**Kick-off: three-axis linear gantry robot**

Machine builders keep asking us for a motor-driven gantry robot that moves parts between trays, a fixture and a conveyor. They want it complete and tested, ready to bolt into their own fenced cell. We expect to sell 50 a year.

**Work**
- Payload is 10 kg, gripper included.
- Travel is at least 850 mm along, 600 mm across and 250 mm vertically.
- Speed is 1.5 m/s on both level axes and 0.5 m/s vertically, with 5 m/s² of acceleration at full payload.
- Repeatability is 0.1 mm.
- It runs two shifts a day in fine workshop dust.

**Interfaces**
- It stands on two level steel frame rails, 900 mm between centres, each 125 mm wide and 1,400 mm long. The customer taps M6 holes in them where we ask. The space between the rails is open.
- The tool face follows ISO 9409-1-50-4-M6. The gripper needs 24 V, three outputs and three inputs.
- The supply is 230 V single-phase, with 1,550 W of motors in all. The control cabinet is a separate project.

**Limits**
- Plan size is at most 1,900 by 1,550 mm, and height at most 850 mm above the rail tops.
- Mass is at most 110 kg, because of the customers' hoists.

**Safety**
- A loaded tool must not drop when power fails.
- If the cross travel runs away at full speed, nothing that hangs between the frame rails may strike them.

**Money and making**
- Works cost should be €13,000 without the cabinet.
- We are a small shop that machines light metal and assembles linear motion equipment. Dedicated tooling may cost €15,000 in all, and two fitters build every machine.

The designer's answer:

**What moves, and what it asks of the drives**

I work from the tool upward. Payload and vertical unit weigh about 22 kg, or 215 N. With the rotor's inertia they act as 56 kg, so lifting at 5 m/s² takes 215 + 56 × 5 = 495 N. Across, 29 kg and 92 N of friction take 237 N. Along, 57 kg and 185 N take 470 N.

The hardest case is the runaway across. At 1.5 m/s, 29 kg carries 32.6 J, and the hanging part has only a few millimetres to spare beside the frame rails.

**A bridge on two beams, with a ram that leaves the work**

A single beam with a cantilevered arm would save one X unit. At 600 mm of reach, though, the arm's droop would change with position, and the customer already offers two rails. So two X beams carry a Y beam between them.

A fixed upright with a carriage running down it would always stand among the parts. Instead, the Z carriage is fixed to the Y carriage and the whole Z beam travels. Its tool face moves from 320 to 20 mm below the rail tops.

**Belts for the long axes, a screw for the lift**

At 1.5 m/s a screw of 16 mm lead turns at 5,625 rpm. Over some 1.4 m a 16 mm screw whirls at about 1,000 rpm. X and Y therefore use AT5 belts, 32 mm wide, on 30-tooth pulleys that move 150 mm a turn.

The same belt unit standing upright would give 255 N rated with Y's motor, only 40 N above the weight. Z gets a 16 × 16 ball screw.

| Axis | Motor and reduction | Needed | Rated force |
|---|---|---|---|
| X | 750 W, 2.4 N m, 5:1 | 470 N | 2.4 × 5 × 0.97 / 0.0239 m = 487 N, taken as 480 N |
| Y | 400 W, 1.27 N m, 5:1 | 237 N | about 255 N |
| Z | 400 W, 1.27 N m, 3:1, then 19:36 teeth | 495 N | about 655 N |

X's motor can bring 35 N m, against 40 N m for the gearbox and 60 N m for the couplings. A belt end is held by eleven teeth at 113 N, or 1,240 N. With X's load shared evenly by its two belts, the worst belt is Y's: 770 N at peak and half as much pretension make 1,155 N. When the ram stands near one X beam, that beam's belt could pull about 70% of the X motor's full 1,450 N, or 1,000 N. With pretension that makes 1,500 N and passes 1,240 N, so X's drive is limited to 1,050 N, which puts 1.5 × 0.7 × 1,050 = 1,100 N on the belt end; the clamps' hold is to be tested. With friction, X then brakes at (1,050 + 185) / 57 = 21.7 m/s² and stops within 58 mm of its stroke's end, just short of its absorbers.

**One motor for both X beams**

Two X motors would need a second servo, gearbox and drive. The cost aim decides for one motor and a 20 mm shaft, 716 mm long, between two jaw couplings. At the drive's limit of 1,050 N, with the ram at the far side, the shaft passes about 70% of the torque, 18 N m, and twists by 0.25 mm at the belt. The rubbery spiders add to that. The lag fades as the axis settles.

**Headroom folds the Z drive**

With the ram raised, its beam ends 602 mm above the rails. A head plate, a 50 mm output shaft, the gearbox and the motor in line would reach 602 + 22 + 50 + 200 = 874 mm, which is too high. Coupling the motor directly would give about 450 N rated instead of 655 N, and the motor would still end at about 602 + 22 + 50 + 117 = 791 mm, with the cable chain to arch over it. So motor and gearbox hang beside the beam, and a short belt in the head joins them to the screw. The motor's brake holds 1.4 × 3 × 19/36 × 2π / 0.016 = 870 N at the ram.

**Stopping Y inside the gap**

Between the foot clamps there is 900 − 124 = 776 mm. The ram with its switch holders and plugs fills about 100 mm, leaving 675 mm. X has 60 mm beyond each end of its stroke to brake in. The same on Y would leave 555 mm of stroke, under the 600 required.

Y therefore has a second switch 50 mm before each end, which slows it to 250 mm/s. Behind that stand two M20 shock absorbers at each end, in a block whose face is a fixed stop 3 mm past the stroke. With the motor still pushing, they must take 32.6 J + 770 N × 11.5 mm = 41.5 J. The pair takes 2 × 41 × 11.5 / 12.5 = 75 J.

**Keeping dust out**

The rails, the long belts and the ball screw run inside 80 mm square beams. A stainless band, 46 mm wide and 0.2 mm thick, closes each beam's mouth, held down by magnetic strips. Acetal ramps lift it through the carriage and covers at both ends lay it back. Open bellows would shorten the stroke by their folded length.

**Made pieces at fifty a year**

- **Beams:** 6063-T6 extrusions. X and Y share one section, so one die serves three beams. Z needs its own, with a lower rail seat and two slots in its back. Rail seats and ends are milled, because an extruded face is not straight enough for a rail.
- **Belt sliders:** sawn from a third extrusion and milled.
- **Boxes, plates, clamps and covers:** milled or turned from 6061-T6. One drive box and one idler box each serve three units. Moulds or casting dies for them would break the tooling limit.
- **Toothed pulleys of X and Y, and stub shafts:** turned from C45; the pulleys are hobbed.
- **Band ramps and carriage covers:** milled from acetal, since the steel band runs close to or on them.
- **Trays, brackets and flags:** laser-cut and folded steel.

Rails, ball screw, motors, gearboxes, couplings, absorbers and chains are bought.

**Cables**

Three cable chains follow the axes. The X chain carries everything for Y, Z and the tool. All lines end at two connectors of different size on the X beams, so they cannot be swapped. An eight-pin socket in the side of the tool plate serves the gripper.

**Assembly and service**

1. Each unit is built alone. A belt unit gets nuts, magnets and rail, then slider, stops, belt, end boxes and band.
2. The near X unit is set down, the shaft added and the far unit pushed onto it.
3. The Y unit drops onto dowels in both X carriages. A shoulder on each cross plate sets it square and a pin fixes the span. Only then are the far unit's clamps tightened.
4. The Z unit, the chains and the cables follow.

The long belts are open, so a new one is threaded in with the carriage left on its rail. Ball blocks are greased through plugged holes in the beams.

**Check against the brief**

- **Payload, speed and acceleration:** met by calculation: at 3,000 rpm the axes reach 1.5, 1.5 and 0.505 m/s, and the needed 470, 237 and 495 N stay under peaks of 1,050, 770 and 1,960 N. At rated force X has only 10 N in hand and Y 18 N, on unmeasured friction and without the screw brake's mass, so the motors' heating over a cycle is to be worked out.
- **Travel:** met, at 872, 660 and 300 mm for 850, 600 and 250.
- **Repeatability of 0.1 mm:** to be tested. The shaft's twist, the spiders, belt stretch and gearbox backlash are the likely limits. Backlash of 14 arcminutes alone would use up the 0.1 mm on X or Y, so a figure for it must go into the gearbox order.
- **Tool face and gripper lines:** met, with four M6 holes on a 50 mm circle, a 31.5 mm recess and a 6 mm dowel hole; 24 V, 0 V, three outputs and three inputs fill the eight pins.
- **Frame rails:** met; the clamps stand within 124 mm of width and 1,322 mm of length, on rails of 125 by 1,400 mm.
- **Plan size:** met, at about 1,720 by 1,390 mm of the 1,900 by 1,550 allowed.
- **Height:** met, at about 750 mm, where the Z chain arches with the ram raised. The screw brake will lift that arch, with 100 mm in hand, so the height must be checked again.
- **Mass:** estimated at 97 kg of 110, without the screw brake; to be weighed with it.
- **Supply:** met, with 230 V motors of 750 + 400 + 400 = 1,550 W.
- **Dust and two shifts:** to be tested.
- **Power failure:** met, 870 N of brake for 215 N of load. The brake acts through the Z belt, so a broken belt would let the ram fall, and holding it then is missed. Nobody may stand under it. The ball screw therefore needs a power-off brake of its own, for at least 2 × 215 N × 0.016 m / 2π = 1.1 N m, since half of that would hold the ram but not stop it; this adds cost and height at the head. It closes when the fence's door opens, but if the belt breaks at work, the ram still falls inside the fence. That stays open: a speed sensor on the screw would have to trip the brake too. To be worked out are a longer screw end, the brake's seat at the head, its lead through the three chains and a longer Z chain to arch over it.
- **Runaway across:** the energy is covered, and about 4 mm remains to the frame rails if the gripper is no wider than the ram and its plug stands out no further than the switch holders. The customers must still be asked for that width. The ram's sway as it stops also takes from the 4 mm and is to be worked out; if too little is left, Y's stroke must shrink, with 60 mm to spare. Carriage joints see an estimated 620 N m of twist, and the absorber block may slip by 0.3 mm, so this is to be tested. After a runaway, the screws and the ram's squareness must be checked.
- **Works cost:** not costed, nor is it shown that two fitters can build one machine a week; parts and hours must be summed before release. One X motor, shared sections and repeated boxes serve it.
- **Tooling:** not costed; three beam and slider dies are the main items.

Two dangers on X lie outside the brief. A belt end could slip if X braked at its full 1,450 N with the ram near one beam, so the limit of 1,050 N goes to the cabinet project as a fixed setting of X's drive. A full-speed X runaway brings 57 × 1.5² / 2 = 64 J, and plain buffers are not shown to take it. Both X beams therefore have Y's absorber blocks at each end, which leaves 22 mm of spare travel: with the motor pushing, 64 J + 1,450 N × 11.5 mm = 81 J, of which about 70%, or 57 J, may meet one beam's 75 J. That is more than the 41.5 J on Y's block, so the hold of X's blocks is to be tested too.

I have yet to put the screw brake into the model that follows, and it holds up the release.

design.py (build123d, millimetres) builds the pieces and their assembly, and ends with product, the parts list, where each made piece names the folder of its shop programs. Its other words: bodies: what moves as one, the first standing still; joins: how the copies of a body hold; joints: a tree, each at 0 in the pose drawn; loops: pins that close a linkage; couples: gears, screws, belts and cables; followers: pushed along until they touch; cables: drawn only; order: each copy with the way it comes from, and how far; show: about six seconds of the product at work; stands: false if it is held, hung or bolted down; mounted: what a wall, door or bench holds; bends: pressed aside as the other moves; carries: the load of its use; yearly: how many are made in a year; spec: the ratings, loads, sizes and flows of such a product; drives: what moves each axis; tools: tool points with their payload. Part 1 of 4:

FILE: design.py
"""Three-axis gantry robot: two sealed belt units (X), one across them (Y) and a hanging ball screw unit (Z).

A unit's pieces are drawn in the unit's frame: x along the beam from its drive end, y across, z from its back to its band.
"""
import math
from collections import defaultdict, namedtuple
from dataclasses import dataclass

from build123d import *


PX, NX, PY, NY, PZ, NZ = (1, 0, 0), (-1, 0, 0), (0, 1, 0), (0, -1, 0), (0, 0, 1), (0, 0, -1)
STAND = (Align.CENTER, Align.CENTER, Align.MIN)
HANG = (Align.CENTER, Align.CENTER, Align.MAX)
CUT = Mode.SUBTRACT
COARSE = {3: 0.5, 4: 0.7, 5: 0.8, 6: 1.0}
CLEAR = {3: 3.4, 4: 4.5, 5: 5.5, 6: 6.6}
LEAD_IN, STRIP_R, KEY_PLAY = 0.5, 1, 0.2
SQUARE, DIAGONAL = (0, 90, 180, 270), (45, 135, 225, 315)


@dataclass
class Holes:
    """A pattern of like holes in a face that looks along `out`."""
    out: tuple
    spots: list
    d: float
    depth: float
    through: bool = False
    thread: float = 0  # tapped length
    fine: float = 0  # pitch, if not coarse
    cbore: tuple = (0, 0)  # diameter, depth
    csink: float = 0  # diameter at the face, 90 degrees
    ream: float = 0  # length reamed to H7

    @property
    def pitch(self):
        return self.fine or COARSE[self.d]

    @property
    def drill(self):
        return round(self.d - self.pitch, 1) if self.thread else round(self.d - 0.2 if self.ream else self.d, 2)

    def places(self, lift=0):
        return [Location(Plane(spot, z_dir=self.out).offset(lift)) for spot in self.spots]

    def seats(self, lift=0):
        """Where the screws' heads bear."""
        return self.places(lift - self.cbore[1])

    def threads(self):
        return [thread(False, self.d, self.pitch, s, Vector(s) - Vector(self.out) * self.thread) for s in self.spots]


def thread(male, d, pitch, start, end):
    return {"male": male, "d": d, "pitch": pitch, "from": list(start), "to": list(end)}


def both(half, middle=0):
    return [middle - half, middle + half]


def grid(xs, ys, zs):
    xs, ys, zs = (v if isinstance(v, (list, tuple)) else [v] for v in (xs, ys, zs))
    return [(x, y, z) for x in xs for y in ys for z in zs]


def polar(r, degrees):
    return r * math.cos(math.radians(degrees)), r * math.sin(math.radians(degrees))


def circle_of(pcd, z, angles=DIAGONAL):
    return [(*polar(pcd / 2, a), z) for a in angles]


# ---------------------------------------------------------------- layout
X_LENGTH, Y_LENGTH, Z_LENGTH = 1500, 1020, 607  # beams
SPAN = 900  # between the X beams' centres
X_AT, Y_AT, Z_AT = 650, 557, 330  # carriages, from their beams' drive ends
X_RANGE = (-392, 480)  # forward as far as its chain still reaches at the fixed stop; in the overrun the last link pivots in its bracket
Y_RANGE = (-292, 368)  # the ram stays 7.5 clear of the foot clamps
Z_RANGE = (-185, 115)  # down until its motor nears the far X carriage, up as far as its chain arches over the head
X_ENDS, Y_ENDS, Z_ENDS = [X_AT + q for q in X_RANGE], [Y_AT - q for q in Y_RANGE[::-1]], [Z_AT + q for q in Z_RANGE]  # along the beams
TRIP = 1  # from the end of a stroke to its limit switch
X_OVERRUN, Y_OVERRUN, Z_OVERRUN = 72, 3, 7  # from the end of a stroke to the fixed stop behind its shock absorbers, on Z to its buffers
Y_SLOW = 50  # the X beams leave Y no room to brake beyond its stroke, so a second switch slows it so far before the end
Z_RISE = 5  # Z carriage above the Y carriage's centre

# ---------------------------------------------------------------- beam section
SIDE = 80
HALF = SIDE / 2
CORNER_R, DIE_R, WALL = 2, 0.4, 3
SLOT_PITCH = 42
SLOTS = both(SLOT_PITCH / 2, HALF)
Slot = namedtuple("Slot", "mouth lip width depth bevel")
SLOT8 = Slot(8.2, 3, 14.2, 10.7, 2.4)  # takes slot 8 nuts
SLOT6 = Slot(6.2, 2.2, 11.2, 8.4, 2)  # takes slot 6 nuts
SLOT_WALL = 2.3
CHAMBER = HALF - SLOT8.depth - SLOT_WALL  # half its width
MOUTH = 23
BAND_W, BAND_T, BAND_Z = 46, 0.2, 79
MAGNET_W, MAGNET_T, MAGNET_Y = 8, 1.5, 17.5
BELT_SEAT, SCREW_SEAT = 27, 10  # height of the rail's seat
SEAT_W, SEAT_DEPTH = 20.1, 1.5
BELT_LIP, SCREW_LIP = 68.8, 75.5  # underside of the lips
RETURN_W, RETURN_Z = 48, (13, 20)  # hollow for the belt's return run
CORNER_VOIDS = [(25, 37, 71, 77), (29, 37, 3, 9.5)]  # y0, y1, z0, z1
BELT_PORTS = (both(17), both(33, HALF))  # end screws: y, z
SCREW_PORTS = (both(34), both(34, HALF))
DOWELS = (both(24.5), 7)
CENTRING_D, CENTRING_BORE, CENTRING_L = 7, 5.3, 6  # sleeves round two opposite screws at each end of the Z beam
PIN_D, PIN_IN = 6, 6  # the dowels between the units, and how far they enter
SPAN_HOLES = Holes(PY, grid(both(SPAN / 2, Y_LENGTH / 2), HALF, HALF), PIN_D + 0.2, WALL, through=True)  # they set the span
GREASE_D, Z_GREASE_AT = 22, [151, 334]
BELT_GREASE_AT = [300]

# ---------------------------------------------------------------- size 20 profile rail
RAIL_W, RAIL_H, RAIL_WAIST, RAIL_PITCH = 20, 17.5, 14.6, 60
BLOCK_W, BLOCK_H, BLOCK_GAP, BLOCK_L, BLOCK_STEEL = 44, 30, 4.6, 77.5, 50.5
BLOCKS = both(40)
BLOCK_HOLES = Holes(PZ, grid(both(18), both(16), BLOCK_H), 5, 6, thread=6)
BLOCK_GREASE_PORTS = Holes(PY, grid(both(32), BLOCK_W / 2, 21), 1.5, 5, csink=5)  # flush funnel nipples

# ---------------------------------------------------------------- end stops
FOOT_L = 176  # a belt slider, between the faces that meet the shock absorbers
Z_BUFFER, STUD_D, STUD_L = (15, 15), 6, 8  # diameter and height
STOP_L, STOP_Z = 18, 29
STOP_TOE, STOP_TOE_TOP, STOP_GAP = 23.5, 36, 0.5  # its toe lies in the rail's seat, and ends just short of the rail

# ---------------------------------------------------------------- X and Y shock absorbers, two at each end of a beam
# The slider meets their buttons just before its stroke ends on Y, and past it on X. In a runaway it comes to rest on the face of their block.
ABSORBER_D, ABSORBER_PITCH, ABSORBER_L, ABSORBER_STROKE = 20, 1.5, 79, 12.5
ABSORBER_NOSE, ABSORBER_TAIL, ABSORBER_FLATS = 3, 8, (15, 6)  # its plain ends; the spanner flats: across, long
ROD_D, ROD_NECK, ROD_GUIDED, BUTTON_D, BUTTON_H = 6.3, 3, 12.5, 15, 7
ROD_OUT = ABSORBER_STROKE + ROD_NECK + BUTTON_H
STROKE_SPARE = 1  # left in the absorber at the fixed stop
ABSORBER_X = STOP_TOE + ABSORBER_STROKE - STROKE_SPARE - ROD_OUT  # the body's front end
ABSORBER_Y, ABSORBER_Z = 18.5, 41.5
MOUNT_X, MOUNT_W, MOUNT_SHOULDER = (-STOP_L, STOP_TOE), 70, 51  # the absorber block
CROWN_W, CROWN_TOP, CHANNEL_W = 53, 54.5, 11  # its crown passes under the belt clamp; the screws' heads lie in the channel
MOUNT_SCREWS = Holes(PZ, grid([-STOP_L / 2, 6, 17], 0, STOP_TOE_TOP), CLEAR[6], STOP_TOE_TOP - BELT_SEAT, through=True)
MOUNT_THREADS = Holes(NX, grid(-STOP_L, both(ABSORBER_Y), ABSORBER_Z), ABSORBER_D, STOP_L + STOP_TOE, through=True,
                      thread=32, fine=ABSORBER_PITCH, csink=ABSORBER_D + 2 * LEAD_IN)
LOCK_X, LOCK_D, LOCK_L, LOCK_KEY, LOCK_SOCKET = -4, 5, 6, 2.5, 2  # the set screw that locks an absorber
BRASS_D, BRASS_OUT, BRASS_IN = 2.4, 1.2, 1.1  # its tip
LOCK_WALL = MOUNT_W / 2 - ABSORBER_Y - ABSORBER_D / 2
LOCK_DEPTH = LOCK_WALL + ABSORBER_PITCH
MOUNT_LOCKS = [Holes((0, s, 0), [(LOCK_X, s * MOUNT_W / 2, ABSORBER_Z)], LOCK_D, LOCK_DEPTH, through=True, thread=LOCK_DEPTH) for s in (-1, 1)]

Unit = namedtuple("Unit", "axis length at seat rail rail_middle stops grease")


def belt_unit(axis, length, at, ends, overrun):
    stops = [end + reach for end, reach in zip(ends, both(FOOT_L / 2 + overrun + STOP_TOE))]
    return Unit(axis, length, at, BELT_SEAT, stops[1] - stops[0] - 2 * (STOP_TOE + STOP_GAP), sum(stops) / 2, stops, BELT_GREASE_AT)


X_UNIT = belt_unit("X", X_LENGTH, X_AT, X_ENDS, X_OVERRUN)
Y_UNIT = belt_unit("Y", Y_LENGTH, Y_AT, Y_ENDS, Y_OVERRUN)
Z_UNIT = Unit("Z", Z_LENGTH, Z_AT, SCREW_SEAT, 570, 290, [], Z_GREASE_AT)


def grease_holes(unit):
    return Holes(PY, grid(unit.grease, HALF, HALF), GREASE_D, WALL, through=True)


def rail_stations(unit):
    count = math.ceil((unit.rail - RAIL_W) / RAIL_PITCH)
    return [(k - (count - 1) / 2) * RAIL_PITCH for k in range(count)]


def rail_holes(unit):
    return Holes(PZ, grid(rail_stations(unit), 0, RAIL_H), 6, RAIL_H, through=True, cbore=(9.5, 8.5))


def seat_holes(unit):
    stations = [unit.rail_middle + x for x in rail_stations(unit)]
    floor = unit.seat if unit is Z_UNIT else unit.seat - RETURN_Z[1]
    return Holes(PZ, grid(stations, 0, unit.seat), 5, floor, through=True, thread=floor)


def stop_holes(unit):
    stations = [stop + inward * x for stop, inward in zip(unit.stops, (1, -1)) for x, _, _ in MOUNT_SCREWS.spots]
    floor = unit.seat - RETURN_Z[1]
    return Holes(PZ, grid(stations, 0, unit.seat), 6, floor, through=True, thread=floor)


def centring_seats(out, x, relief=0.6):
    """`relief` is the room under the reamer."""
    depth = CENTRING_L / 2 + 0.2
    return Holes(out, [(x, y, z) for y, z in zip(SCREW_PORTS[0][::-1], SCREW_PORTS[1])], CENTRING_D, depth + relief, ream=depth)


def locating_holes(unit):
    return [centring_seats(out, x, 0) if unit is Z_UNIT else Holes(out, grid(x, *DOWELS), 4, 6.5, ream=6.5) for out, x in ((NX, 0), (PX, unit.length))]


def beam_holes(unit):
    ends = [Holes(out, grid(x, *(SCREW_PORTS if unit is Z_UNIT else BELT_PORTS)), 5, 20, thread=17) for out, x in ((NX, 0), (PX, unit.length))]
    return [seat_holes(unit), *[stop_holes(unit)] * bool(unit.stops), *ends, *locating_holes(unit), grease_holes(unit), *[SPAN_HOLES] * (unit is Y_UNIT)]


# ---------------------------------------------------------------- belts and pulleys
Belt = namedtuple("Belt", "width back land tooth")  # back and land from the pitch line; half a tooth as (along, depth)
AT5 = Belt(32, 0.9, 0.6, [(1.25, 1.2), (1.8, 0)])
Z_AT5 = AT5._replace(width=25)
TOOTH_PITCH, TEETH = 5, 30
TRAVEL_PER_TURN = TOOTH_PITCH * TEETH
RADIUS_PER_TOOTH = TOOTH_PITCH / (2 * math.pi)
PITCH_R = TEETH * RADIUS_PER_TOOTH
# The AT5 groove, as its thick-toothed hob rolls it: 1.2 deep, so that the belt's teeth seat on the floor, 2.6 wide there, flanks at 25 degrees
HOB_MODULE, HOB_SHIFT, FLANK_ANGLE, HOB_THICKER = 1.5, 0.96, 20, 1.65
TIP_R, ROOT_R = 0.5, 0.2
PULLEY_X, IDLER_X = -38, 42  # from the beam's ends
Bearing = namedtuple("Bearing", "bore outside width")
B6005, B6003, B7001, B6800 = Bearing(25, 47, 12), Bearing(17, 35, 10), Bearing(12, 28, 8), Bearing(10, 19, 5)
RACE_DEPTH, RACE_PLAY = 0.07, 0.1  # the first as a share of the width
Key = namedtuple("Key", "side length shaft hub")  # DIN 6885, with the keyways' depths
KEY3, KEY5, KEY6 = Key(3, 16, 1.8, 1.4), Key(5, 20, 3, 2.3), Key(6, 25, 3.5, 2.8)

PULLEY_D, PULLEY_FACE, PULLEY_BORE = 46.5, 36, 16
PULLEY_SHOULDER, PULLEY_END = 20, 32
JOURNAL_D = 25.01  # k5 for a 6005 bearing
RUN_OUT_D, RUN_OUT_END = 24.5, PULLEY_SHOULDER + 1.5  # for the grinding wheel
PULLEY_HALF = [(PULLEY_D, PULLEY_FACE / 2), (30, PULLEY_FACE / 2), (30, PULLEY_SHOULDER),
               (RUN_OUT_D, PULLEY_SHOULDER), (RUN_OUT_D, RUN_OUT_END), (JOURNAL_D, RUN_OUT_END),
               (JOURNAL_D, PULLEY_END - LEAD_IN), (JOURNAL_D - 1, PULLEY_END)]  # turned outlines are (diameter, z)
PULLEY_BORE_HALF = [(PULLEY_BORE, PULLEY_END - LEAD_IN), (PULLEY_BORE + 1, PULLEY_END)]
NOSE_D, NOSE_END, NOSE_SLIT = 22, 54.5, 34  # a collar squeezes the pulley's slit nose onto the gearbox's shaft
NOSE_OUTLINE = [(NOSE_D, PULLEY_END), (NOSE_D, NOSE_END - LEAD_IN), (NOSE_D - 1, NOSE_END)]
NOSE_BORE = [(PULLEY_BORE, NOSE_END - LEAD_IN), (PULLEY_BORE + 1, NOSE_END)]
COLLAR_D, COLLAR_W, COLLAR_SLIT, COLLAR_ROOM = 42, 15, 1.6, 49
COLLAR_AT, COLLAR_OFFSET, COLLAR_KEYHOLE_D = NOSE_END - COLLAR_W / 2, -(COLLAR_D + NOSE_D) / 4, 10.5
COLLAR_SCREW = Holes(PY, [(COLLAR_OFFSET, COLLAR_D / 2, 0)], CLEAR[6], COLLAR_D / 2, cbore=(COLLAR_KEYHOLE_D, 16))
COLLAR_THREAD = Holes(PY, [(COLLAR_OFFSET, -COLLAR_SLIT / 2, 0)], 6, 16, through=True, thread=16)
IDLER_D, IDLER_FLANGE_D, IDLER_END = 44.1, 49, 18
IDLER_HALF = [(IDLER_D, 16.5), (IDLER_FLANGE_D, 16.5), (IDLER_FLANGE_D, IDLER_END)]
PULLEY_SEAT_D, IDLER_SEAT_D = B6005.outside, 34.98  # H7 for the 6005 rings, which stand still; N7 for the 6003 rings, which turn
IDLER_BORE_HALF = [(31, IDLER_END - B6003.width), (IDLER_SEAT_D, IDLER_END - B6003.width),
                   (IDLER_SEAT_D, IDLER_END - LEAD_IN), (IDLER_SEAT_D + 1, IDLER_END)]
SLEEVE_D, SLEEVE_BORE, SLEEVE_END = 22, 17.2, IDLER_END - B6003.width  # between the inner rings
AXLE_D = 16.99  # g6 for a 6003 bearing
AXLE_NECK_D, AXLE_SHOULDER, AXLE_END, TENSION_Y = 12, 21, 30, 25
AXLE_HALF = [(AXLE_D, AXLE_SHOULDER - LEAD_IN), (AXLE_D - 1, AXLE_SHOULDER), (AXLE_NECK_D, AXLE_SHOULDER),
             (AXLE_NECK_D, AXLE_END - LEAD_IN), (AXLE_NECK_D - 1, AXLE_END)]
AXLE_GROOVE = (16.2, 1.1)  # DIN 471, 17 x 1
AXLE_HOLES = Holes(PX, grid(AXLE_NECK_D / 2, 0, both(TENSION_Y)), 6, AXLE_NECK_D, through=True, thread=AXLE_NECK_D)

# ---------------------------------------------------------------- connecting shaft
COUPLING_D, HUB_L, SPIDER_L, JAW_ANGLE = 55, 30, 18, 50
COUPLING_L = 2 * HUB_L + SPIDER_L
COUPLING_Y = 44  # its outer end, from the beam's centre
SHAFT_D = 20
SHAFT_L = SPAN - 2 * (COUPLING_Y + HUB_L + SPIDER_L)
SHAFT_HALF = [(SHAFT_D, SHAFT_L / 2 - 1), (SHAFT_D - 2, SHAFT_L / 2)]
SHAFT_KEYS = both(SHAFT_L / 2 - HUB_L / 2)
STUB_D, STUB_START, STUB_END = 15.97, 6, COUPLING_Y + HUB_L  # keyed into the pulley, with retaining compound
STUB_OUTLINE = [(STUB_D - 1, STUB_START), (STUB_D, STUB_START + 1), (STUB_D, PULLEY_END), (24, PULLEY_END), (24, COUPLING_Y),
                (SHAFT_D, COUPLING_Y), (SHAFT_D, STUB_END - 1), (SHAFT_D - 2, STUB_END)]
STUB_KEYS = [(KEY5, STUB_D, 19), (KEY6, SHAFT_D, COUPLING_Y + HUB_L / 2)]
HUB_SCREW = Holes(PY, [(-18, 28, 10)], 6.6, 28, cbore=(11, 20))
HUB_THREAD = Holes(PY, [(-18, -1, 10)], 6, 14, thread=14)

# ---------------------------------------------------------------- end boxes
BOX_H, DRIVE_L, IDLER_L = 82, 75, 105
BOX_GRIP = 50  # under the heads of the M5 x 65 screws
DRIVE_POCKET, DRIVE_POCKET_DEPTH = (39, 56, 8.5), 65  # across, high, corner radius
IDLER_POCKET, IDLER_POCKET_DEPTH = (46, 54, 8.5), 76
AXLE_SLOT, AXLE_SLOT_DEPTH = (73, 12.2), 56  # leaves 8 to tension the belt
TAIL_RECESS_D, TAIL_RECESS_DEPTH = ABSORBER_D + 2, 12  # for the tails of Y's shock absorbers
COVER_SEAT_D, COVER_SEAT_DEPTH, COVER_T, COVER_PCD = 64, 6, 4, 55
FLANGE_PITCH = 58  # the gearbox's four screws
BAND_POCKET = (53, 6.4)
BAND_LIFT = 0.5  # the band's play under the pocket's roof, until it is clamped
BAND_POCKET_Z = BAND_Z + BAND_T + BAND_LIFT - BAND_POCKET[1] / 2
BAND_SCREW_Y = 15
BAR_L, BAR_W, BAR_T = 48, 8, 3  # the bar that pinches the band against its pocket's roof
BAR_FOOT = (20, 2.5)  # long, high: on this the loose bar stands within reach of its screws, and above the beam's
BAR_Z, BAR_ROOM = BAND_Z + BAND_LIFT - BAR_T, BAR_W / 2 + 0.1  # pushed home, it lies under its screws
DRIVE_BAND, IDLER_BAND, HEAD_BAND, TOOL_BAND = 21, 9, 6, 5  # band screws, from the beam's end
BAR_HOLES = Holes(PZ, grid(0, both(BAND_SCREW_Y), BAR_T), 3, BAR_T, through=True, thread=BAR_T)


def band_holes(x, top):
    return Holes(PZ, grid(x, both(BAND_SCREW_Y), top), CLEAR[3], top - BAND_Z, through=True, csink=6.72)


def box_side_holes(side):
    """The tapped holes for the bearing cover and for the gearbox."""
    out, floor = (0, side, 0), side * (HALF - COVER_SEAT_DEPTH)
    return [Holes(out, [(PULLEY_X + x, floor, HALF + z) for x, z, _ in circle_of(COVER_PCD, 0)], 3, 9, thread=7.5),
            Holes(out, grid(both(FLANGE_PITCH / 2, PULLEY_X), side * HALF, both(FLANGE_PITCH / 2, HALF)), 6, 13.5, thread=11)]


DRIVE_PORTS = Holes(NX, grid(-DRIVE_L, *BELT_PORTS), CLEAR[5], DRIVE_L, through=True, cbore=(9.5, DRIVE_L - BOX_GRIP))
IDLER_PORTS = Holes(PX, grid(IDLER_L, *BELT_PORTS), CLEAR[5], IDLER_L, through=True, cbore=(9.5, IDLER_L - BOX_GRIP))
DRIVE_DOWELS = Holes(PX, grid(0, *DOWELS), 4, 8.5, ream=7, csink=4.6)
IDLER_DOWELS = Holes(NX, grid(0, *DOWELS), 4, 8.5, ream=7, csink=4.6)
DRIVE_BAND_HOLES, IDLER_BAND_HOLES = band_holes(-DRIVE_BAND, BOX_H), band_holes(IDLER_BAND, BOX_H)
TENSION_HOLES = Holes(PX, grid(IDLER_L, both(TENSION_Y), HALF), CLEAR[6], IDLER_L - AXLE_SLOT_DEPTH, through=True)
G14_D, G14_PITCH = 13.157, 1.337  # G1/4 pipe thread
VACUUM_PORT = Holes(PX, [(IDLER_L, 0, HALF)], G14_D, IDLER_L - IDLER_POCKET_DEPTH, through=True, thread=19, fine=G14_PITCH, cbore=(21, 3.5))

COVER_SPIGOT = HALF - COVER_SEAT_DEPTH - PULLEY_END - 0.1  # 0.1 of end float at each bearing
COVER_OUTLINE = [(45.9, -COVER_SPIGOT), (46.9, LEAD_IN - COVER_SPIGOT), (46.9, 0), (63.6, 0), (63.6, COVER_T - LEAD_IN), (62.6, COVER_T)]
COVER_RELIEF_D, COVER_BORE = 41, 25
COVER_HOLES = Holes(PZ, circle_of(COVER_PCD, COVER_T), CLEAR[3], COVER_T, through=True, csink=6.72)

# ---------------------------------------------------------------- carriage
CARRIAGE_L, CARRIAGE_W, CARRIAGE_Z, CARRIAGE_TOP = 186, 78, 81, 100
WING_L, WING_W, WING_TOP = 104, 70, 88  # the slider's flange under the carriage plate
NECK_W, NECK_R, PEDESTAL_Z = 19, 2, 78
SKIM = 0.5  # milled off the extrusion's top
FOOT_W, FOOT_Z, FOOT_TOP = 52, BELT_SEAT + BLOCK_H, 68  # solid from the ball blocks to the neck
SKIRT_W, SKIRT_Z, RAIL_WAY = 60, (30, 50.5), (RAIL_W + 2, BELT_SEAT + RAIL_H + 1)  # the skirts' ends meet the shock absorbers
BLOCK_POCKET, GREASE_WAY = (163, BLOCK_W + 0.6, 5.5), (26, 51)  # long, wide, corner radius; long, top
Z_FOOT_L, Z_FOOT_W, Z_FOOT_Z, Z_FOOT_TOP = 170, 50, SCREW_SEAT + BLOCK_H, 73
WING_PLAY, BAND_WAY_W, BAND_WAY_TOP = 0.2, 48, 90
ROWS = both(30)
CROSS_STATIONS, SPARE_STATIONS = both(50), both(78)
PLATE_T = CARRIAGE_TOP - WING_TOP
CARRIAGE_HOLES = Holes(PZ, grid(CROSS_STATIONS + SPARE_STATIONS, ROWS, CARRIAGE_TOP), 6, PLATE_T, through=True, thread=PLATE_T)
PIN_STATIONS = both(32)
CARRIAGE_PINS = Holes(PZ, grid(PIN_STATIONS, 0, CARRIAGE_TOP), PIN_D, PLATE_T, through=True, ream=PIN_IN)  # the dowels stand where the reaming ends, clear of the band
WING_STATIONS = both(36)
CARRIAGE_SCREWS = Holes(PZ, grid(WING_STATIONS, ROWS, CARRIAGE_TOP), CLEAR[5], PLATE_T, through=True, cbore=(9.5, 7))
CARRIAGE_DOWELS = Holes(PZ, grid(0, ROWS, CARRIAGE_TOP), 4, PLATE_T, through=True, ream=PLATE_T)
WING_T = WING_TOP - CARRIAGE_Z
WING_HOLES = Holes(PZ, grid(WING_STATIONS, ROWS, WING_TOP), 5, WING_T, through=True, thread=WING_T)
WING_DOWELS = Holes(PZ, grid(0, ROWS, WING_TOP), 4, WING_T, through=True, ream=PIN_IN)  # likewise, clear of the beam
FLAG_SCREWS = both(11)
FLAG_Z = 94
CARRIAGE_FLAG_HOLES = Holes(PY, grid(FLAG_SCREWS, CARRIAGE_W / 2, FLAG_Z), 4, 10.5, thread=8.5)
CAP_SCREWS = (both(32), 93)
CARRIAGE_END_HOLES = [Holes((s, 0, 0), grid(s * CARRIAGE_L / 2, *CAP_SCREWS), 3, 9, thread=7.5) for s in (-1, 1)]

CAP_L, CAP_Z = 22, 80.5  # the black cover at each end of a carriage
CAP_WAIST, CAP_BLEND = (17, 88), 9
CAP_OUTLINE = [(0, CAP_Z), (CAP_L, CAP_Z), (CAP_L, 86), CAP_WAIST, (10, 98), (0, 98)]
CAP_LIP = (5, 45, BAND_Z + BAND_T + 0.4)  # long, wide, underside: it lays the band down
CAP_WAY_W, CAP_WAY_TOP, CAP_WAY_R = 52, 84, 3.2
CAP_HOLES = Holes(PX, grid(CAP_L, *CAP_SCREWS), CLEAR[3], CAP_L, through=True, cbore=(6.5, 16))
BAND_CREST, BAND_CREST_Z = 56, WING_TOP + 0.3  # the band's hump inside the carriage
BAND_LANDS = CARRIAGE_L / 2 + CAP_L - CAP_LIP[0] - 1
RAMP_END = Z_FOOT_L / 2
RAMP_OUTLINE = [(WING_L / 2, PEDESTAL_Z), (RAMP_END, PEDESTAL_Z),
                (RAMP_END, BAND_Z + (BAND_CREST_Z - BAND_Z) * (BAND_LANDS - RAMP_END) / (BAND_LANDS - BAND_CREST)),
                (BAND_CREST, BAND_CREST_Z), (WING_L / 2, BAND_CREST_Z)]
RAMP_SCREW_X = 60
RAMP_HOLE = Holes(PZ, [(RAMP_SCREW_X, 0, BAND_CREST_Z)], CLEAR[4], BAND_CREST_Z - PEDESTAL_Z, through=True, cbore=(8, 6))

BLOCK_SCREWS = [(b + x, y) for b in BLOCKS for x, y, _ in BLOCK_HOLES.spots]
BLOCK_GRIP = 5
SLIDER_SCREWS = Holes(PZ, [(x, y, FOOT_Z + BLOCK_GRIP) for x, y in BLOCK_SCREWS], CLEAR[5], BLOCK_GRIP, through=True, csink=11.2)
ACCESS_HOLES = Holes(PZ, [(x, y, WING_TOP) for x, y in BLOCK_SCREWS], 12.5, WING_TOP - FOOT_Z - BLOCK_GRIP)
SLIDER_RAMP_HOLES = Holes(PZ, grid(both(RAMP_SCREW_X), 0, PEDESTAL_Z), 4, 11, thread=9)
DRIVER_HOLES = Holes(PZ, [(x, y, WING_TOP) for x, y in BLOCK_SCREWS if abs(x) < WING_L / 2], 9.5, WING_T + 1, through=True)

# ---------------------------------------------------------------- belt clamps
# Each end of the belt is squeezed between a toothed clamp and a holder. The pair slides under a tongue of the slider and is screwed from above.
CLAMP_START, CLAMP_TEETH = 70, 11
CLAMP_X = (CLAMP_START, CLAMP_START + CLAMP_TEETH * TOOTH_PITCH)
BELT_BACK_Z, BELT_LAND_Z = HALF + PITCH_R + AT5.back, HALF + PITCH_R - AT5.land
CLAMP_Z, CLAMP_SHOULDER = 56.2, 61.9
CLAMP_GROOVE, CLAMP_FLANK = (2.3, 1.2), 30  # floor and depth; the teeth wedge in flanks of 30 degrees for their 25
CLAMP_GROOVES = [CLAMP_START + (k + 0.5) * TOOTH_PITCH for k in range(CLAMP_TEETH)]
BELT_SQUEEZE, BELT_WAY_W = 0.1, AT5.width + 0.5
BACKER_Z = (CLAMP_SHOULDER + 0.5, FOOT_TOP - 0.2)  # the holder stays off the clamp's shoulders, so that the screws bear on the belt
BACKER_ROOF = BELT_BACK_Z - BELT_SQUEEZE
RIB_START, RIB_W, RIB_TOP, RIB_WAY_W = 95, 10.8, 73, 11
CLAMP_WAY, CLAMP_WAY_Z, CLAMP_WAY_R = 65.5, 55, 5.5  # where it begins in the slider, its floor, its corners
CLAMP_SCREWS, TONGUE_SCREWS = ([82, 100, 118], both(20.5)), [103, 117]
CLAMP_HOLES = Holes(PZ, grid(*CLAMP_SCREWS, CLAMP_SHOULDER), 4, CLAMP_SHOULDER - CLAMP_Z, through=True, thread=CLAMP_SHOULDER - CLAMP_Z)
BACKER_HOLES = Holes(PZ, grid(*CLAMP_SCREWS, BACKER_Z[1]), CLEAR[4], BACKER_Z[1] - BACKER_Z[0], through=True, csink=8.96)
RIB_HOLES = Holes(PZ, grid(TONGUE_SCREWS, 0, RIB_TOP), 5, RIB_TOP - BACKER_ROOF, through=True, thread=RIB_TOP - BACKER_ROOF)
TONGUE_HOLES = Holes(PZ, grid([end * x for end in (-1, 1) for x in TONGUE_SCREWS], 0, PEDESTAL_Z), CLEAR[5], PEDESTAL_Z - RIB_TOP, through=True, csink=11.2)

# ---------------------------------------------------------------- ball screw unit
SCREW_D, SCREW_LEAD, SCREW_Z = 16, 16, 55
NUT_D, NUT_L, NUT_FLANGE, NUT_FLATS, NUT_FLANGE_T, NUT_PILOT = 32, 38, 53, 38, 10, (24, 3)
NUT_HOLES = Holes(PZ, circle_of(42, NUT_FLANGE_T, (30, 150, 210, 330)), CLEAR[4], NUT_FLANGE_T, through=True)
Z_FOOT_T = Z_FOOT_TOP - Z_FOOT_Z
Z_SHOULDER = 3  # under the slider; the ball blocks are pushed against it
NUT_FLOAT = CLEAR[4] - 4  # the pilot has as much play as the screws, so that the nut can be set in line with the fixed bearings
Z_SLIDER_SCREWS = Holes(PZ, [(x, y, Z_FOOT_TOP) for x, y in BLOCK_SCREWS], CLEAR[5], Z_FOOT_T, through=True, cbore=(9.5, Z_FOOT_T - BLOCK_GRIP))
Z_SLIDER_BORE = Holes(NX, [(-Z_FOOT_L / 2, 0, SCREW_Z)], 18, Z_FOOT_L, through=True, cbore=(NUT_PILOT[0] + NUT_FLOAT, NUT_PILOT[1] + 0.5))
Z_SLIDER_NUT_HOLES = Holes(NX, [(-Z_FOOT_L / 2, y, SCREW_Z + z) for y, z, _ in NUT_HOLES.spots], 4, 14, thread=11.5)
LUBE_X, LUBE_Y, LUBE_Z, LUBE_D = -66.5, 11.5, 45, 3  # grease runs from a nipple, which passes both plugs, through the slider into the nut's flange
LUBE_INLET = Holes(PY, [(LUBE_X, Z_FOOT_W / 2, LUBE_Z)], 6, Z_FOOT_W / 2 - LUBE_Y + LUBE_D / 2, thread=7.5)
LUBE_WAY = Holes(NX, [(-Z_FOOT_L / 2, LUBE_Y, LUBE_Z)], LUBE_D, Z_FOOT_L / 2 + LUBE_X)
Z_BELT_CENTRES = 80.1  # for a belt of 60 teeth
Z_DRIVE_Y = -math.sqrt(Z_BELT_CENTRES ** 2 - (SCREW_Z - HALF) ** 2)
HEAD_T, HOOD_H, HEAD_Y, HEAD_Z, HEAD_R = 22, 62, (-116, 41), (0, 86), 3
HOOD_POCKET_R, HOOD_POCKET_DEPTH, HOOD_EDGE = 27, 52, 1
HOOD_WIDE_R, HOOD_WIDE_END = 32, (-63, 43)  # the pocket is wider from the large pulley to here
HOOD_RELIEF, HOOD_RELIEF_DEPTH = (62, 62, 8.5), 8
FIXED_AT = 3.5  # the screw's shoulder, inside the head plate
FIXED_DEPTH = FIXED_AT + 2 * B7001.width
RING_BUFFER = (18, 32, 10)  # bore, outside, height; the nut meets it
FIXED_COVER, FIXED_GAP, FIXED_RELIEF_D = (50, 39, 3), 0.2, 23  # the cover stands off the plate, so that its spigot clamps the outer rings
FIXED_SPIGOT_D, FIXED_COVER_TOP = B7001.outside - 0.1, Z_ENDS[0] - Z_FOOT_L / 2 - NUT_L - Z_OVERRUN - RING_BUFFER[2]
FIXED_SCREWS = (both(11.5), both(14, SCREW_Z))
FIXED_COVER_HOLES = Holes(PX, grid(FIXED_COVER_TOP, *FIXED_SCREWS), CLEAR[4], FIXED_COVER_TOP - FIXED_GAP, through=True, csink=8.96)
HEAD_COVER_HOLES = Holes(PX, grid(0, *FIXED_SCREWS), 4, 12, thread=9.5)
NUT_KEYHOLE_D = 4  # a hexagon key reaches the nut's screws through the head plate and the bearing cover
HEAD_KEYHOLES = Holes(PX, [(0, y, z) for _, y, z in Z_SLIDER_NUT_HOLES.spots], NUT_KEYHOLE_D, HEAD_T, through=True)
FIXED_COVER_KEYHOLES = Holes(PX, [(FIXED_COVER_TOP, y, z) for _, y, z in HEAD_KEYHOLES.spots], NUT_KEYHOLE_D, FIXED_COVER_HOLES.depth, through=True)
POST_L, POST_THREAD = round(Z_LENGTH - Z_ENDS[1] - Z_FOOT_L / 2 - Z_OVERRUN - Z_BUFFER[1]), 10  # under the buffers on the tool plate
LOCK_NUT_D, LOCK_NUT_T = 22, 4.5
HEAD_BORE = 24
Z_PULLEY_AT, Z_PULLEY_HUB, Z_PULLEY_L = FIXED_DEPTH + LOCK_NUT_T, 8, 36
SCREW_END_D, SCREW_KEY_AT = 10, 34
Pulley = namedtuple("Pulley", "teeth bore key hub flange")
SCREW_PULLEY, GEARBOX_PULLEY = Pulley(19, SCREW_END_D, KEY3, 25, 34), Pulley(36, PULLEY_BORE, KEY5, 36, 0)
Z_TENSION, PILOT_SLOT_DEPTH = 0.8, 5.5  # the gearbox slides so far each way
HOOD_SCREWS = ([-109, -46, 25], [6.5, 79.5])
HEAD_PORTS = Holes(NX, grid(-HEAD_T, *SCREW_PORTS), CLEAR[5], HEAD_T, through=True, cbore=(9.5, 6))
HEAD_HOOD_HOLES = Holes(NX, grid(-HEAD_T, *HOOD_SCREWS), 5, 13, thread=10.5)
HOOD_HOLES = Holes(NX, grid(-HEAD_T - HOOD_H, *HOOD_SCREWS), CLEAR[5], HOOD_H, through=True, cbore=(9.5, 21))
HEAD_BAND_HOLES = band_holes(-HEAD_BAND, HEAD_Z[1])
TOOL_T = 15
TOOL_PORTS = Holes(PX, grid(TOOL_T, *SCREW_PORTS), CLEAR[5], TOOL_T, through=True, cbore=(9.5, 8))
TOOL_BUFFERS = Holes(NX, grid(0, both(19), 47.5), STUD_D, 12, thread=10)
TOOL_BAND_HOLES = band_holes(TOOL_BAND, BOX_H)
FLOATING_DEPTH = 6
TOOL_RECESS = (31.5, 6.5)  # tool face to ISO 9409-1-50-4-M6
TOOL_HOLES = Holes(PX, [(TOOL_T, y, HALF + z) for y, z, _ in circle_of(50, 0)], 6, TOOL_T, through=True, thread=TOOL_T)
TOOL_DOWEL = Holes(PX, [(TOOL_T, 0, HALF - 25)], 6, 8, ream=6.5, csink=6.6)
SOCKET_IN, SOCKET_OUT = 5.5, 3
TOOL_SOCKET = Holes(NY, [(TOOL_T / 2, -HALF, SLOTS[0])], 8, WALL + 1, through=True, thread=WALL + 1, fine=0.5)  # in the plate's side, clear of any gripper
WIRE_POCKET, WIRE_POCKET_DEPTH = (8.5, 13), 12.5  # behind the socket, under the end of a slot
WIRE_POCKET_Y = WALL + WIRE_POCKET[0] / 2 - HALF

# ---------------------------------------------------------------- drives
Servo = namedtuple("Servo", "side flange body length notch spigot pcd screw shaft shaft_l box_at")
SERVO85 = Servo(85, 7, 140, 156, 15.5, 70, 90, 5, 19, 40, 95)  # 750 W
SERVO60 = Servo(62, 7, 105, 117, 11, 50, 70, 5, 14, 30, 68)  # 400 W
CAP_RAISED, CAP_DIAMOND, CAP_SPOTS = 4, 54, (both(22.5), both(37.5))  # the large motor's cap is an octagon that stands proud of its screws
CAP_SCREW_HOLES = Holes(PZ, grid(*CAP_SPOTS, SERVO85.length - CAP_RAISED), CLEAR[4], SERVO85.length - CAP_RAISED - SERVO85.body, through=True)
CAP_THREADS = Holes(PZ, grid(*CAP_SPOTS, SERVO85.body), 4, 10, thread=10)
CAP_RECESS = (8, 36, 1)  # across the small motors' caps: wide, long, deep
CONNECTOR_BOX = (36, 52, 36)  # high, wide, long
BOX_FOOT, BOX_LID, BOX_RIB, BOX_NOSE = 1.5, 4, 5, 8
RATING_PLATE = (28, 0.5, 4)  # long, thick, margin
SOCKETS, SOCKET_D, SOCKET_L, PLUG_END = (20, both(13.5)), 17, 20, 60
Coding = namedtuple("Coding", "width angles")  # the ribs in a socket
FEEDBACK_CODING, POWER_CODING = Coding(1.2, (0, 120)), Coding(2, (0,))  # neither plug enters the other's socket
# `shoulder` is where the output shaft begins, `front` the angles of the tapped holes round it, `clamp` the motor clamp's height above the rear face
Gearbox = namedtuple("Gearbox", "ratio shaft_l shoulder pilot pilot_l front adapter clamp servo")
X_GEARBOX = Gearbox(5, 36, 15, COVER_SEAT_D, 1.5, (), 53, 34, SERVO85)
Y_GEARBOX = Gearbox(5, 50, -5, 52, 5, SQUARE, 18, 8, SERVO60)
Z_GEARBOX = Gearbox(3, 50, -5, 52, 5, DIAGONAL, 18, 8, SERVO60)
SUN_RING_W, SUN_RING_WALL, SUN_SLIT, SUN_GRIP, SUN_KEYHOLE_D = 11, 12, 1.5, 5, 9  # the clamp for the motor's shaft
NAME_PAD = (20, (31, 55))  # on top of the X gearbox: wide, from and to
GEARBOX_D, GEARBOX_L, GEARBOX_PCD, RING_D, KEY_FROM_END = 70, 65, 62, 50, 14
REAR_PILOT = (44, 2)
X_FLANGE = (74, 11, 8)  # side, thickness, corner radius
FLANGE_SPOTS = (both(FLANGE_PITCH / 2), both(FLANGE_PITCH / 2))
X_FLANGE_HOLES = Holes(PZ, grid(*FLANGE_SPOTS, X_FLANGE[1]), CLEAR[6], X_FLANGE[1], through=True)
X_COLLAR_KEYHOLE = Holes(PY, [(COLLAR_OFFSET, X_FLANGE[0] / 2, COLLAR_AT - HALF)], COLLAR_KEYHOLE_D, 26, through=True)
REAR_PCD = 60
GEARBOX_REAR_HOLES = Holes(PZ, circle_of(REAR_PCD, GEARBOX_L, SQUARE), 4, 12, thread=10)
HEAD_GEARBOX_HOLES = Holes(NX, [(-HEAD_T, Z_DRIVE_Y + y, HALF + z) for y, z, _ in circle_of(GEARBOX_PCD, 0)], 5 + 2 * Z_TENSION, HEAD_T, through=True)
GEAR_PLATE_T, GEAR_PLATE_SPIGOT = 20, (COVER_SEAT_D - 0.05, 1.5)
GEAR_PLATE_X, GEAR_PLATE_Y, GEAR_PLATE_BORE = (-HALF, BOX_H - HALF), (PULLEY_X, PULLEY_X + DRIVE_L), COLLAR_ROOM  # it covers the drive box
GEAR_PLATE_HOLES = Holes(PZ, grid(*FLANGE_SPOTS, GEAR_PLATE_T), CLEAR[6], GEAR_PLATE_T, through=True, cbore=(11, 9))
GEAR_PLATE_SCREWS = Holes(NZ, circle_of(GEARBOX_PCD, -GEAR_PLATE_SPIGOT[1], Y_GEARBOX.front), CLEAR[5], GEAR_PLATE_T + GEAR_PLATE_SPIGOT[1], through=True, cbore=(9, 10.5))
GEAR_PLATE_KEYHOLE = Holes(PY, [(COLLAR_OFFSET, GEAR_PLATE_Y[1], COLLAR_AT - HALF)], COLLAR_KEYHOLE_D, 26, through=True)
ADAPTER_SIDE, ADAPTER_R, SPIGOT_DEPTH = 72, 4, 4
ADAPTER_T = Y_GEARBOX.adapter
ADAPTER_SCREWS = Holes(PZ, circle_of(REAR_PCD, ADAPTER_T, SQUARE), CLEAR[4], ADAPTER_T, through=True, cbore=(7.5, 6))
ADAPTER_MOTOR_HOLES = Holes(PZ, circle_of(SERVO60.pcd, ADAPTER_T), 5, 13, thread=10.5)
ADAPTER_SIDE_HOLES = Holes(NY, grid(both(18), -ADAPTER_SIDE / 2, 13.5), 4, 8, thread=6)
BELL_D, BELL_CONE, BELL_FLOOR, MOTOR_RING_D, RING_T, RING_SPIGOT = 106, 20, 22, 100, 12, 1.5
BELL_L = X_GEARBOX.adapter - RING_T
BELL_OUTLINE = [(GEARBOX_D, 0), (BELL_D, BELL_CONE), (BELL_D, BELL_L - 1), (BELL_D - 2, BELL_L)]
BELL_BORE = [(REAR_PILOT[0] + 1, 0), (REAR_PILOT[0], LEAD_IN), (REAR_PILOT[0], BELL_FLOOR), (SERVO85.spigot, BELL_FLOOR),
             (SERVO85.spigot, BELL_L - LEAD_IN), (SERVO85.spigot + 1, BELL_L)]
BELL_SCREWS = Holes(PZ, circle_of(REAR_PCD, BELL_FLOOR, SQUARE), CLEAR[4], BELL_FLOOR, through=True)
BELL_MOTOR_HOLES = Holes(PZ, circle_of(SERVO85.pcd, BELL_L), 5, 15, thread=12.5)
RING_PCD = 91
BELL_RING_HOLES = Holes(PZ, circle_of(RING_PCD, BELL_L, SQUARE), 3, 9, thread=7.5)
RING_OUTLINE = [(SERVO85.spigot - 1.05, -RING_SPIGOT), (SERVO85.spigot - 0.05, LEAD_IN - RING_SPIGOT), (SERVO85.spigot - 0.05, 0),
                (MOTOR_RING_D, 0), (MOTOR_RING_D, RING_T - LEAD_IN), (MOTOR_RING_D - 1, RING_T)]
RING_BORE = [(60, -RING_SPIGOT), (60, RING_T - SPIGOT_DEPTH), (SERVO85.spigot, RING_T - SPIGOT_DEPTH),
             (SERVO85.spigot, RING_T - LEAD_IN), (SERVO85.spigot + 1, RING_T)]
RING_HOLES = Holes(PZ, circle_of(SERVO85.pcd, RING_T), CLEAR[5], RING_T, through=True)
RING_SCREWS = Holes(PZ, circle_of(RING_PCD, RING_T, SQUARE), CLEAR[3], RING_T, through=True, cbore=(6, 6))


def on_sun_screw(gearbox, x, rear=0):
    """A place on the axis of the screw that clamps the motor's shaft; `rear` is the height of the gearbox's rear face."""
    return [(x, gearbox.servo.shaft / 2 + SUN_GRIP, rear + gearbox.clamp)]


def sun_screw_holes(gearbox):
    """The clamp screw's hole, and its thread beyond the slit."""
    r = gearbox.servo.shaft / 2 + SUN_RING_WALL
    return (Holes(NX, on_sun_screw(gearbox, -r, GEARBOX_L), CLEAR[5], r, cbore=(SUN_KEYHOLE_D, r - SUN_GRIP)),
            Holes(NX, on_sun_screw(gearbox, SUN_SLIT / 2, GEARBOX_L), 5, r, through=True, thread=r))


def gearbox_front_holes(gearbox):
    return Holes(NZ, circle_of(GEARBOX_PCD, 0, gearbox.front), 5, 13, thread=11)


ADAPTER_KEYHOLE = Holes(NX, on_sun_screw(Y_GEARBOX, -ADAPTER_SIDE / 2), SUN_KEYHOLE_D, 23, through=True)
BELL_KEYHOLE = Holes(NX, on_sun_screw(X_GEARBOX, -BELL_D / 2), SUN_KEYHOLE_D, 25, through=True)

# ---------------------------------------------------------------- plates and clamps between the units
FOOT_CLAMP = (76, 22, 19, 3)  # long, wide, high, corner radius
FOOT_CLAMP_STATIONS = [140, 745, 1386]
FOOT_CLAMP_LIP = SLOTS[0] - SLOT8.mouth / 2
FOOT_CLAMP_HEEL, FOOT_CLAMP_DRAW = 18, 0.5  # it stands on heel and lip, so that its screws pull the beam down
FOOT_CLAMP_HOLES = Holes(PZ, grid(both(30), 14, FOOT_CLAMP[2]), CLEAR[6], FOOT_CLAMP[2], through=True, cbore=(11, 6.5))
CROSS_L, CROSS_T = 124, 12
CROSS_TOP = CARRIAGE_TOP + CROSS_T
CROSS_SHOULDER = 5  # the Y beam's back is pushed against it, square to the carriage
CROSS_HOLES = Holes(PZ, grid(CROSS_STATIONS, ROWS, CROSS_TOP + CROSS_SHOULDER), CLEAR[6], CROSS_T + CROSS_SHOULDER, through=True, cbore=(11, 6.5 + CROSS_SHOULDER))
CROSS_PINS = Holes(PZ, grid(PIN_STATIONS, 0, CROSS_TOP), PIN_D, CROSS_T, through=True, ream=CROSS_T)
SPAN_PIN = Holes(PZ, [(0, 0, CROSS_TOP)], PIN_D, CROSS_T, through=True, ream=2 * PIN_IN - WALL)  # the Y beam's dowel stands where the reaming ends
CROSS_UNDER_HOLES = Holes(NZ, grid(both(SLOT_PITCH / 2), both(25), CARRIAGE_TOP), CLEAR[6], CROSS_T, through=True, cbore=(11, 7))
ARM, ARM_BORE = 30, 5
X_ARM_L, Y_ARM_L = 164, 198
X_ARM_HOLES = Holes(PZ, grid([CARRIAGE_W / 2 + y for y in ROWS], 0, ARM / 2), CLEAR[6], ARM, through=True, cbore=(11, SLOT6.depth))
Y_ARM_THREAD = Holes(NX, [(0, 0, 0)], 6, 18, thread=15)
SADDLE_X, SADDLE_T = (-135, CARRIAGE_L / 2), 10

SADDLE_TOP = CARRIAGE_TOP + SADDLE_T
SADDLE_ARM_X, SADDLE_CHAIN_X, SADDLE_FLAG_X = -58, -128, 77
ARM_POCKET, ARM_POCKET_DEPTH = (ARM + 0.2, 42, 5.5), 2
SADDLE_HOLES = Holes(PZ, grid(CROSS_STATIONS, ROWS, SADDLE_TOP), CLEAR[6], SADDLE_T, through=True, cbore=(11, 6.5))
SADDLE_CROSS_HOLES = Holes(PZ, [(Z_RISE + y, x, SADDLE_TOP) for x, y, _ in CROSS_UNDER_HOLES.spots], 6, SADDLE_T, through=True, thread=SADDLE_T)
SADDLE_PINS = Holes(PZ, grid(PIN_STATIONS, 0, SADDLE_TOP), PIN_D, SADDLE_T, through=True, ream=SADDLE_T)
SADDLE_CROSS_PINS = Holes(PZ, grid(Z_RISE, PIN_STATIONS, SADDLE_TOP), PIN_D, SADDLE_T, through=True, ream=SADDLE_T)
SADDLE_CHAIN_HOLES = Holes(PZ, grid(SADDLE_CHAIN_X, both(SLOT_PITCH / 2), SADDLE_TOP), 5, SADDLE_T, through=True, thread=SADDLE_T)
SADDLE_ARM_HOLE = Holes(NZ, [(SADDLE_ARM_X, 0, CARRIAGE_TOP)], CLEAR[6], SADDLE_T, through=True, csink=13.44)
SADDLE_FLAG_Z = CARRIAGE_TOP + SADDLE_T / 2
SADDLE_FLAG_HOLES = Holes(NY, grid([SADDLE_FLAG_X + x for x in FLAG_SCREWS], -CARRIAGE_W / 2, SADDLE_FLAG_Z), 4, 10.5, thread=8.5)

# ---------------------------------------------------------------- cable chains and trays
LINK_PITCH, LINK_H, LINK_W, CHEEK = 34.5, 33, 54, 6
LINK_EYE_R, LINK_PIN_R, LINK_PLAY, RUNG = 15.6, 4, 0.15, (14, 3)
END_HOLE_X, END_L, END_CHEEK, TOW_FOOT = -28, 41, 22, 2
END_HOLES = Holes(PZ, grid(END_HOLE_X, both(SLOT_PITCH / 2), RUNG[1] - LINK_H / 2), CLEAR[5], RUNG[1] + TOW_FOOT, through=True)
CHAIN_R, CHAIN_OFFSET = 50, 51  # X and Y: bend radius, and the middle's distance from the beam; the foot clamps' screws pass beside the tray
Z_CHAIN_R, Z_CHAIN_END = (SADDLE_TOP + LINK_H + TOW_FOOT) / 2, -6  # its last pin, along the beam
LINK_STOP = 42  # how far one link folds on the next
TRAY_L, TRAY_W, TRAY_H, TRAY_T = 750, 62, 34, 1.5
X_TRAY_START, Y_TRAY_START = 620, Y_LENGTH - TRAY_L
X_ANCHOR, Y_ANCHOR = 70, 310  # the chain's fixed end, along the tray
BRACKET_STATIONS, STUD_ROWS = [30, 370, 610], both(15)  # clear of the foot clamps and cross plates
STUD_HOLES = Holes(PZ, grid(BRACKET_STATIONS, STUD_ROWS, TRAY_T), 4, TRAY_T, through=True)
ANCHOR_HOLES = Holes(PZ, grid([X_ANCHOR, Y_ANCHOR], both(SLOT_PITCH / 2), TRAY_T), CLEAR[5], TRAY_T, through=True)
BRACKET_W, BRACKET_T, BRACKET_REACH, BRACKET_H = 60, 4, 74, 45
BRACKET_SLOT, BRACKET_SLOT_Z = (15.5, CLEAR[5]), 30
BRACKET_HOLES = Holes(NZ, grid(0, [CHAIN_OFFSET + y for y in STUD_ROWS], 0), 5, BRACKET_T, through=True)

# ---------------------------------------------------------------- switches and connectors
SWITCH_L, SWITCH_OUT, SWITCH_GAP = 30, 10.5, 1.5
SWITCH_SOCKET_D, SWITCH_END, ELBOW_IN, ELBOW_Z, ELBOW_L = 8, 38, 6, -45, 22  # its M8 socket, and the angled plug on it
SWITCH_PINS = circle_of(3.4, ELBOW_IN - SWITCH_END, SQUARE[1:])
HOLDER_X, HOLDER_OUT, HOLDER_H, HOLDER_TONGUE = (-10, 26), 19, 16, (7.8, 1.5)
HOLDER_THREAD = Holes(PZ, [(0, SWITCH_OUT, HOLDER_H / 2)], 12, HOLDER_H, through=True, thread=HOLDER_H, fine=1)
HOLDER_SCREW = Holes(PY, [(17, HOLDER_OUT, 0)], CLEAR[5], HOLDER_OUT + HOLDER_TONGUE[1], through=True, cbore=(9.5, 7.5))
FLAG_W, FLAG_T, FLAG_TOP, FLAG_LEG, SHORT_REACH = 32, 3, 6, 19, 23
LONG_REACH = SHORT_REACH + SLOT_PITCH
X_BLADE, Y_BLADE, Z_BLADE = (6, 86), both(32), (-48, -16)  # each flag's leg, from its screws; it covers a switch up to the fixed stop, on Z until the buffers are squeezed
FLAG_HOLES = Holes(PY, grid(FLAG_SCREWS, FLAG_T, 0), CLEAR[4], FLAG_T, through=True)
SPACER_H, SPACER_T = 12, 4
SPACER_HOLES = Holes(PZ, grid(FLAG_SCREWS, 0, SPACER_T), CLEAR[4], SPACER_T, through=True)
MODULE_L, MODULE_W, MODULE_DEPTH = 14.7, 34, 12  # the connectors take insert modules, each with a wall of its own
MODULE_PINS = {"power": (2, 3, 2.5), "signal": (2, 6, 1.6), "feedback": (2, 4, 1)}  # rows, pins in a row, diameter
JUNCTION_W, JUNCTION_H, JUNCTION_END, JUNCTION_EAR, JUNCTION_FLANGE = 44, 32, 10, 13, (54, 4)
Junction = namedtuple("Junction", "x modules")
NEAR_JUNCTION = Junction(53, ("power", "signal", "feedback"))
FAR_JUNCTION = Junction(458, ("power", "power", "signal", "signal", "feedback", "feedback"))
ENTRY_T, ENTRY_W, ENTRY_Z = 2, 36, (5, 30)  # the grommet plate at each end of a connector
NEAR_EARTH_X, FAR_EARTH_X, Y_EARTH_X, Z_EARTH_X = 120, 369, 215, 285  # each beam's earth screw, from its drive end
CONTACT_WASHER = (5.1, 12, 1.1)  # NF E 25-511 M
LUG_T, LUG_BARREL, LUG_SLEEVE = 0.8, 4, (7.3, 17.8)
CLIP_D, CLIP_W, CLIP_T, CLIP_REACH, CLIP_STATIONS = 24, 12, 1.5, 20, [15, 105]


def junction_half(junction):
    return round(len(junction.modules) * MODULE_L / 2 + JUNCTION_END)


def junction_holes(junction):
    return Holes(PZ, grid(both(junction_half(junction) + JUNCTION_EAR / 2), both(SLOT_PITCH / 2), JUNCTION_FLANGE[1]), CLEAR[5], JUNCTION_FLANGE[1], through=True)


# ================================================================ features that many pieces share
def drill(*patterns):
    for h in patterns:
        with Locations(*h.places()):
            if h.depth > h.thread + h.ream:
                Cylinder(h.drill / 2, h.depth, align=HANG, mode=CUT)
            if h.thread or h.ream:
                Cylinder(h.d / 2, h.thread or h.ream, align=HANG, mode=CUT)
            if h.cbore[0]:
                Cylinder(h.cbore[0] / 2, h.cbore[1], align=HANG, mode=CUT)
            if h.csink:
                Cone(h.d / 2, h.csink / 2, (h.csink - h.d) / 2, align=HANG, mode=CUT)


def seat(out, spot, d, depth):
    """A bored seat with its lead-in."""
    return Holes(out, [spot], d, depth, csink=d + 2 * LEAD_IN)


def block(xs, ys, zs, mode=Mode.ADD):
    with Locations((sum(xs) / 2, sum(ys) / 2, sum(zs) / 2)):
        Box(abs(xs[1] - xs[0]), abs(ys[1] - ys[0]), abs(zs[1] - zs[0]), mode=mode)


def disc(d, z0, z1, mode=Mode.ADD):
    with Locations((0, 0, (z0 + z1) / 2)):
        Cylinder(d / 2, abs(z1 - z0), mode=mode)


def mirrored(half):
    return [(d, -z) for d, z in half[::-1]] + half


def turned(outline, bore=None):
    """Revolves an outline, and a bore, of (diameter, z) with z rising."""
    bore = bore or [(0, outline[0][1]), (0, outline[-1][1])]
    with BuildSketch(Plane.XZ) as section:
        Polygon(*[(d / 2, z) for d, z in outline + bore[::-1]], align=None)
    revolve(section.sketch, Axis.Z)


def shaft_keyway(key, d, z):
    with BuildSketch(Plane.YZ.offset(d / 2 - key.shaft)) as way:
        with Locations((0, z)):
            SlotOverall(key.length + KEY_PLAY, key.side, rotation=90)
    extrude(way.sketch, amount=key.side, mode=CUT)


def hub_keyway(key, d, zs):
    block((0, d / 2 + key.hub), both(key.side / 2), zs, CUT)


def hexagon(flats, z0, z1, mode=Mode.ADD):
    with BuildSketch(Plane.XY.offset(z0)) as section:
        RegularPolygon(flats / 2, 6, major_radius=False)
    extrude(section.sketch, amount=z1 - z0, mode=mode)


def band_pocket(depth):
    with BuildSketch(Plane.YZ) as pocket:
        with Locations((0, BAND_POCKET_Z)):
            SlotOverall(*BAND_POCKET)
    extrude(pocket.sketch, amount=depth, mode=CUT)
    with BuildSketch(Plane.YZ) as mouth:
        with Locations((0, BAND_POCKET_Z)):
            SlotOverall(*[size + 2 * LEAD_IN for size in BAND_POCKET])
    extrude(mouth.sketch, amount=LEAD_IN, dir=PX if depth > 0 else NX, taper=45, mode=CUT)


def tee_slot(slot, at, turn):
    """Cuts a T-slot into the sketch's edge; unturned, it opens downward."""
    half = [(slot.mouth / 2, -1), (slot.mouth / 2, slot.lip), (slot.width / 2, slot.lip),
            (slot.width / 2, slot.depth - slot.bevel), (slot.width / 2 - slot.bevel, slot.depth)]
    with Locations(Location((*at, 0), (0, 0, turn))):
        Polygon(*half, *[(-y, z) for y, z in half[::-1]], align=None, mode=CUT)


def angle_section(reach, height, t):
    """A bent strip with its outer corner at the origin; the inside radius is its thickness."""
    with BuildSketch() as section:
        Polygon((0, 0), (reach, 0), (reach, t), (t, t), (t, height), (0, height), align=None)
        fillet(section.vertices().sort_by_distance((t, t, 0))[0], t)
        fillet(section.vertices().sort_by_distance((0, 0, 0))[0], 2 * t)
    return section.sketch


DRIVE_SEATS = {s: [seat((0, s, 0), (PULLEY_X, s * HALF, HALF), COVER_SEAT_D, COVER_SEAT_DEPTH),
                   seat((0, s, 0), (PULLEY_X, s * (HALF - COVER_SEAT_DEPTH), HALF), PULLEY_SEAT_D, HALF - COVER_SEAT_DEPTH)] for s in (-1, 1)}
FIXED_SEAT = seat(PX, (0, 0, SCREW_Z), B7001.outside, FIXED_DEPTH)
FLOATING_SEAT = seat(NX, (0, 0, SCREW_Z), B6800.outside, FLOATING_DEPTH)
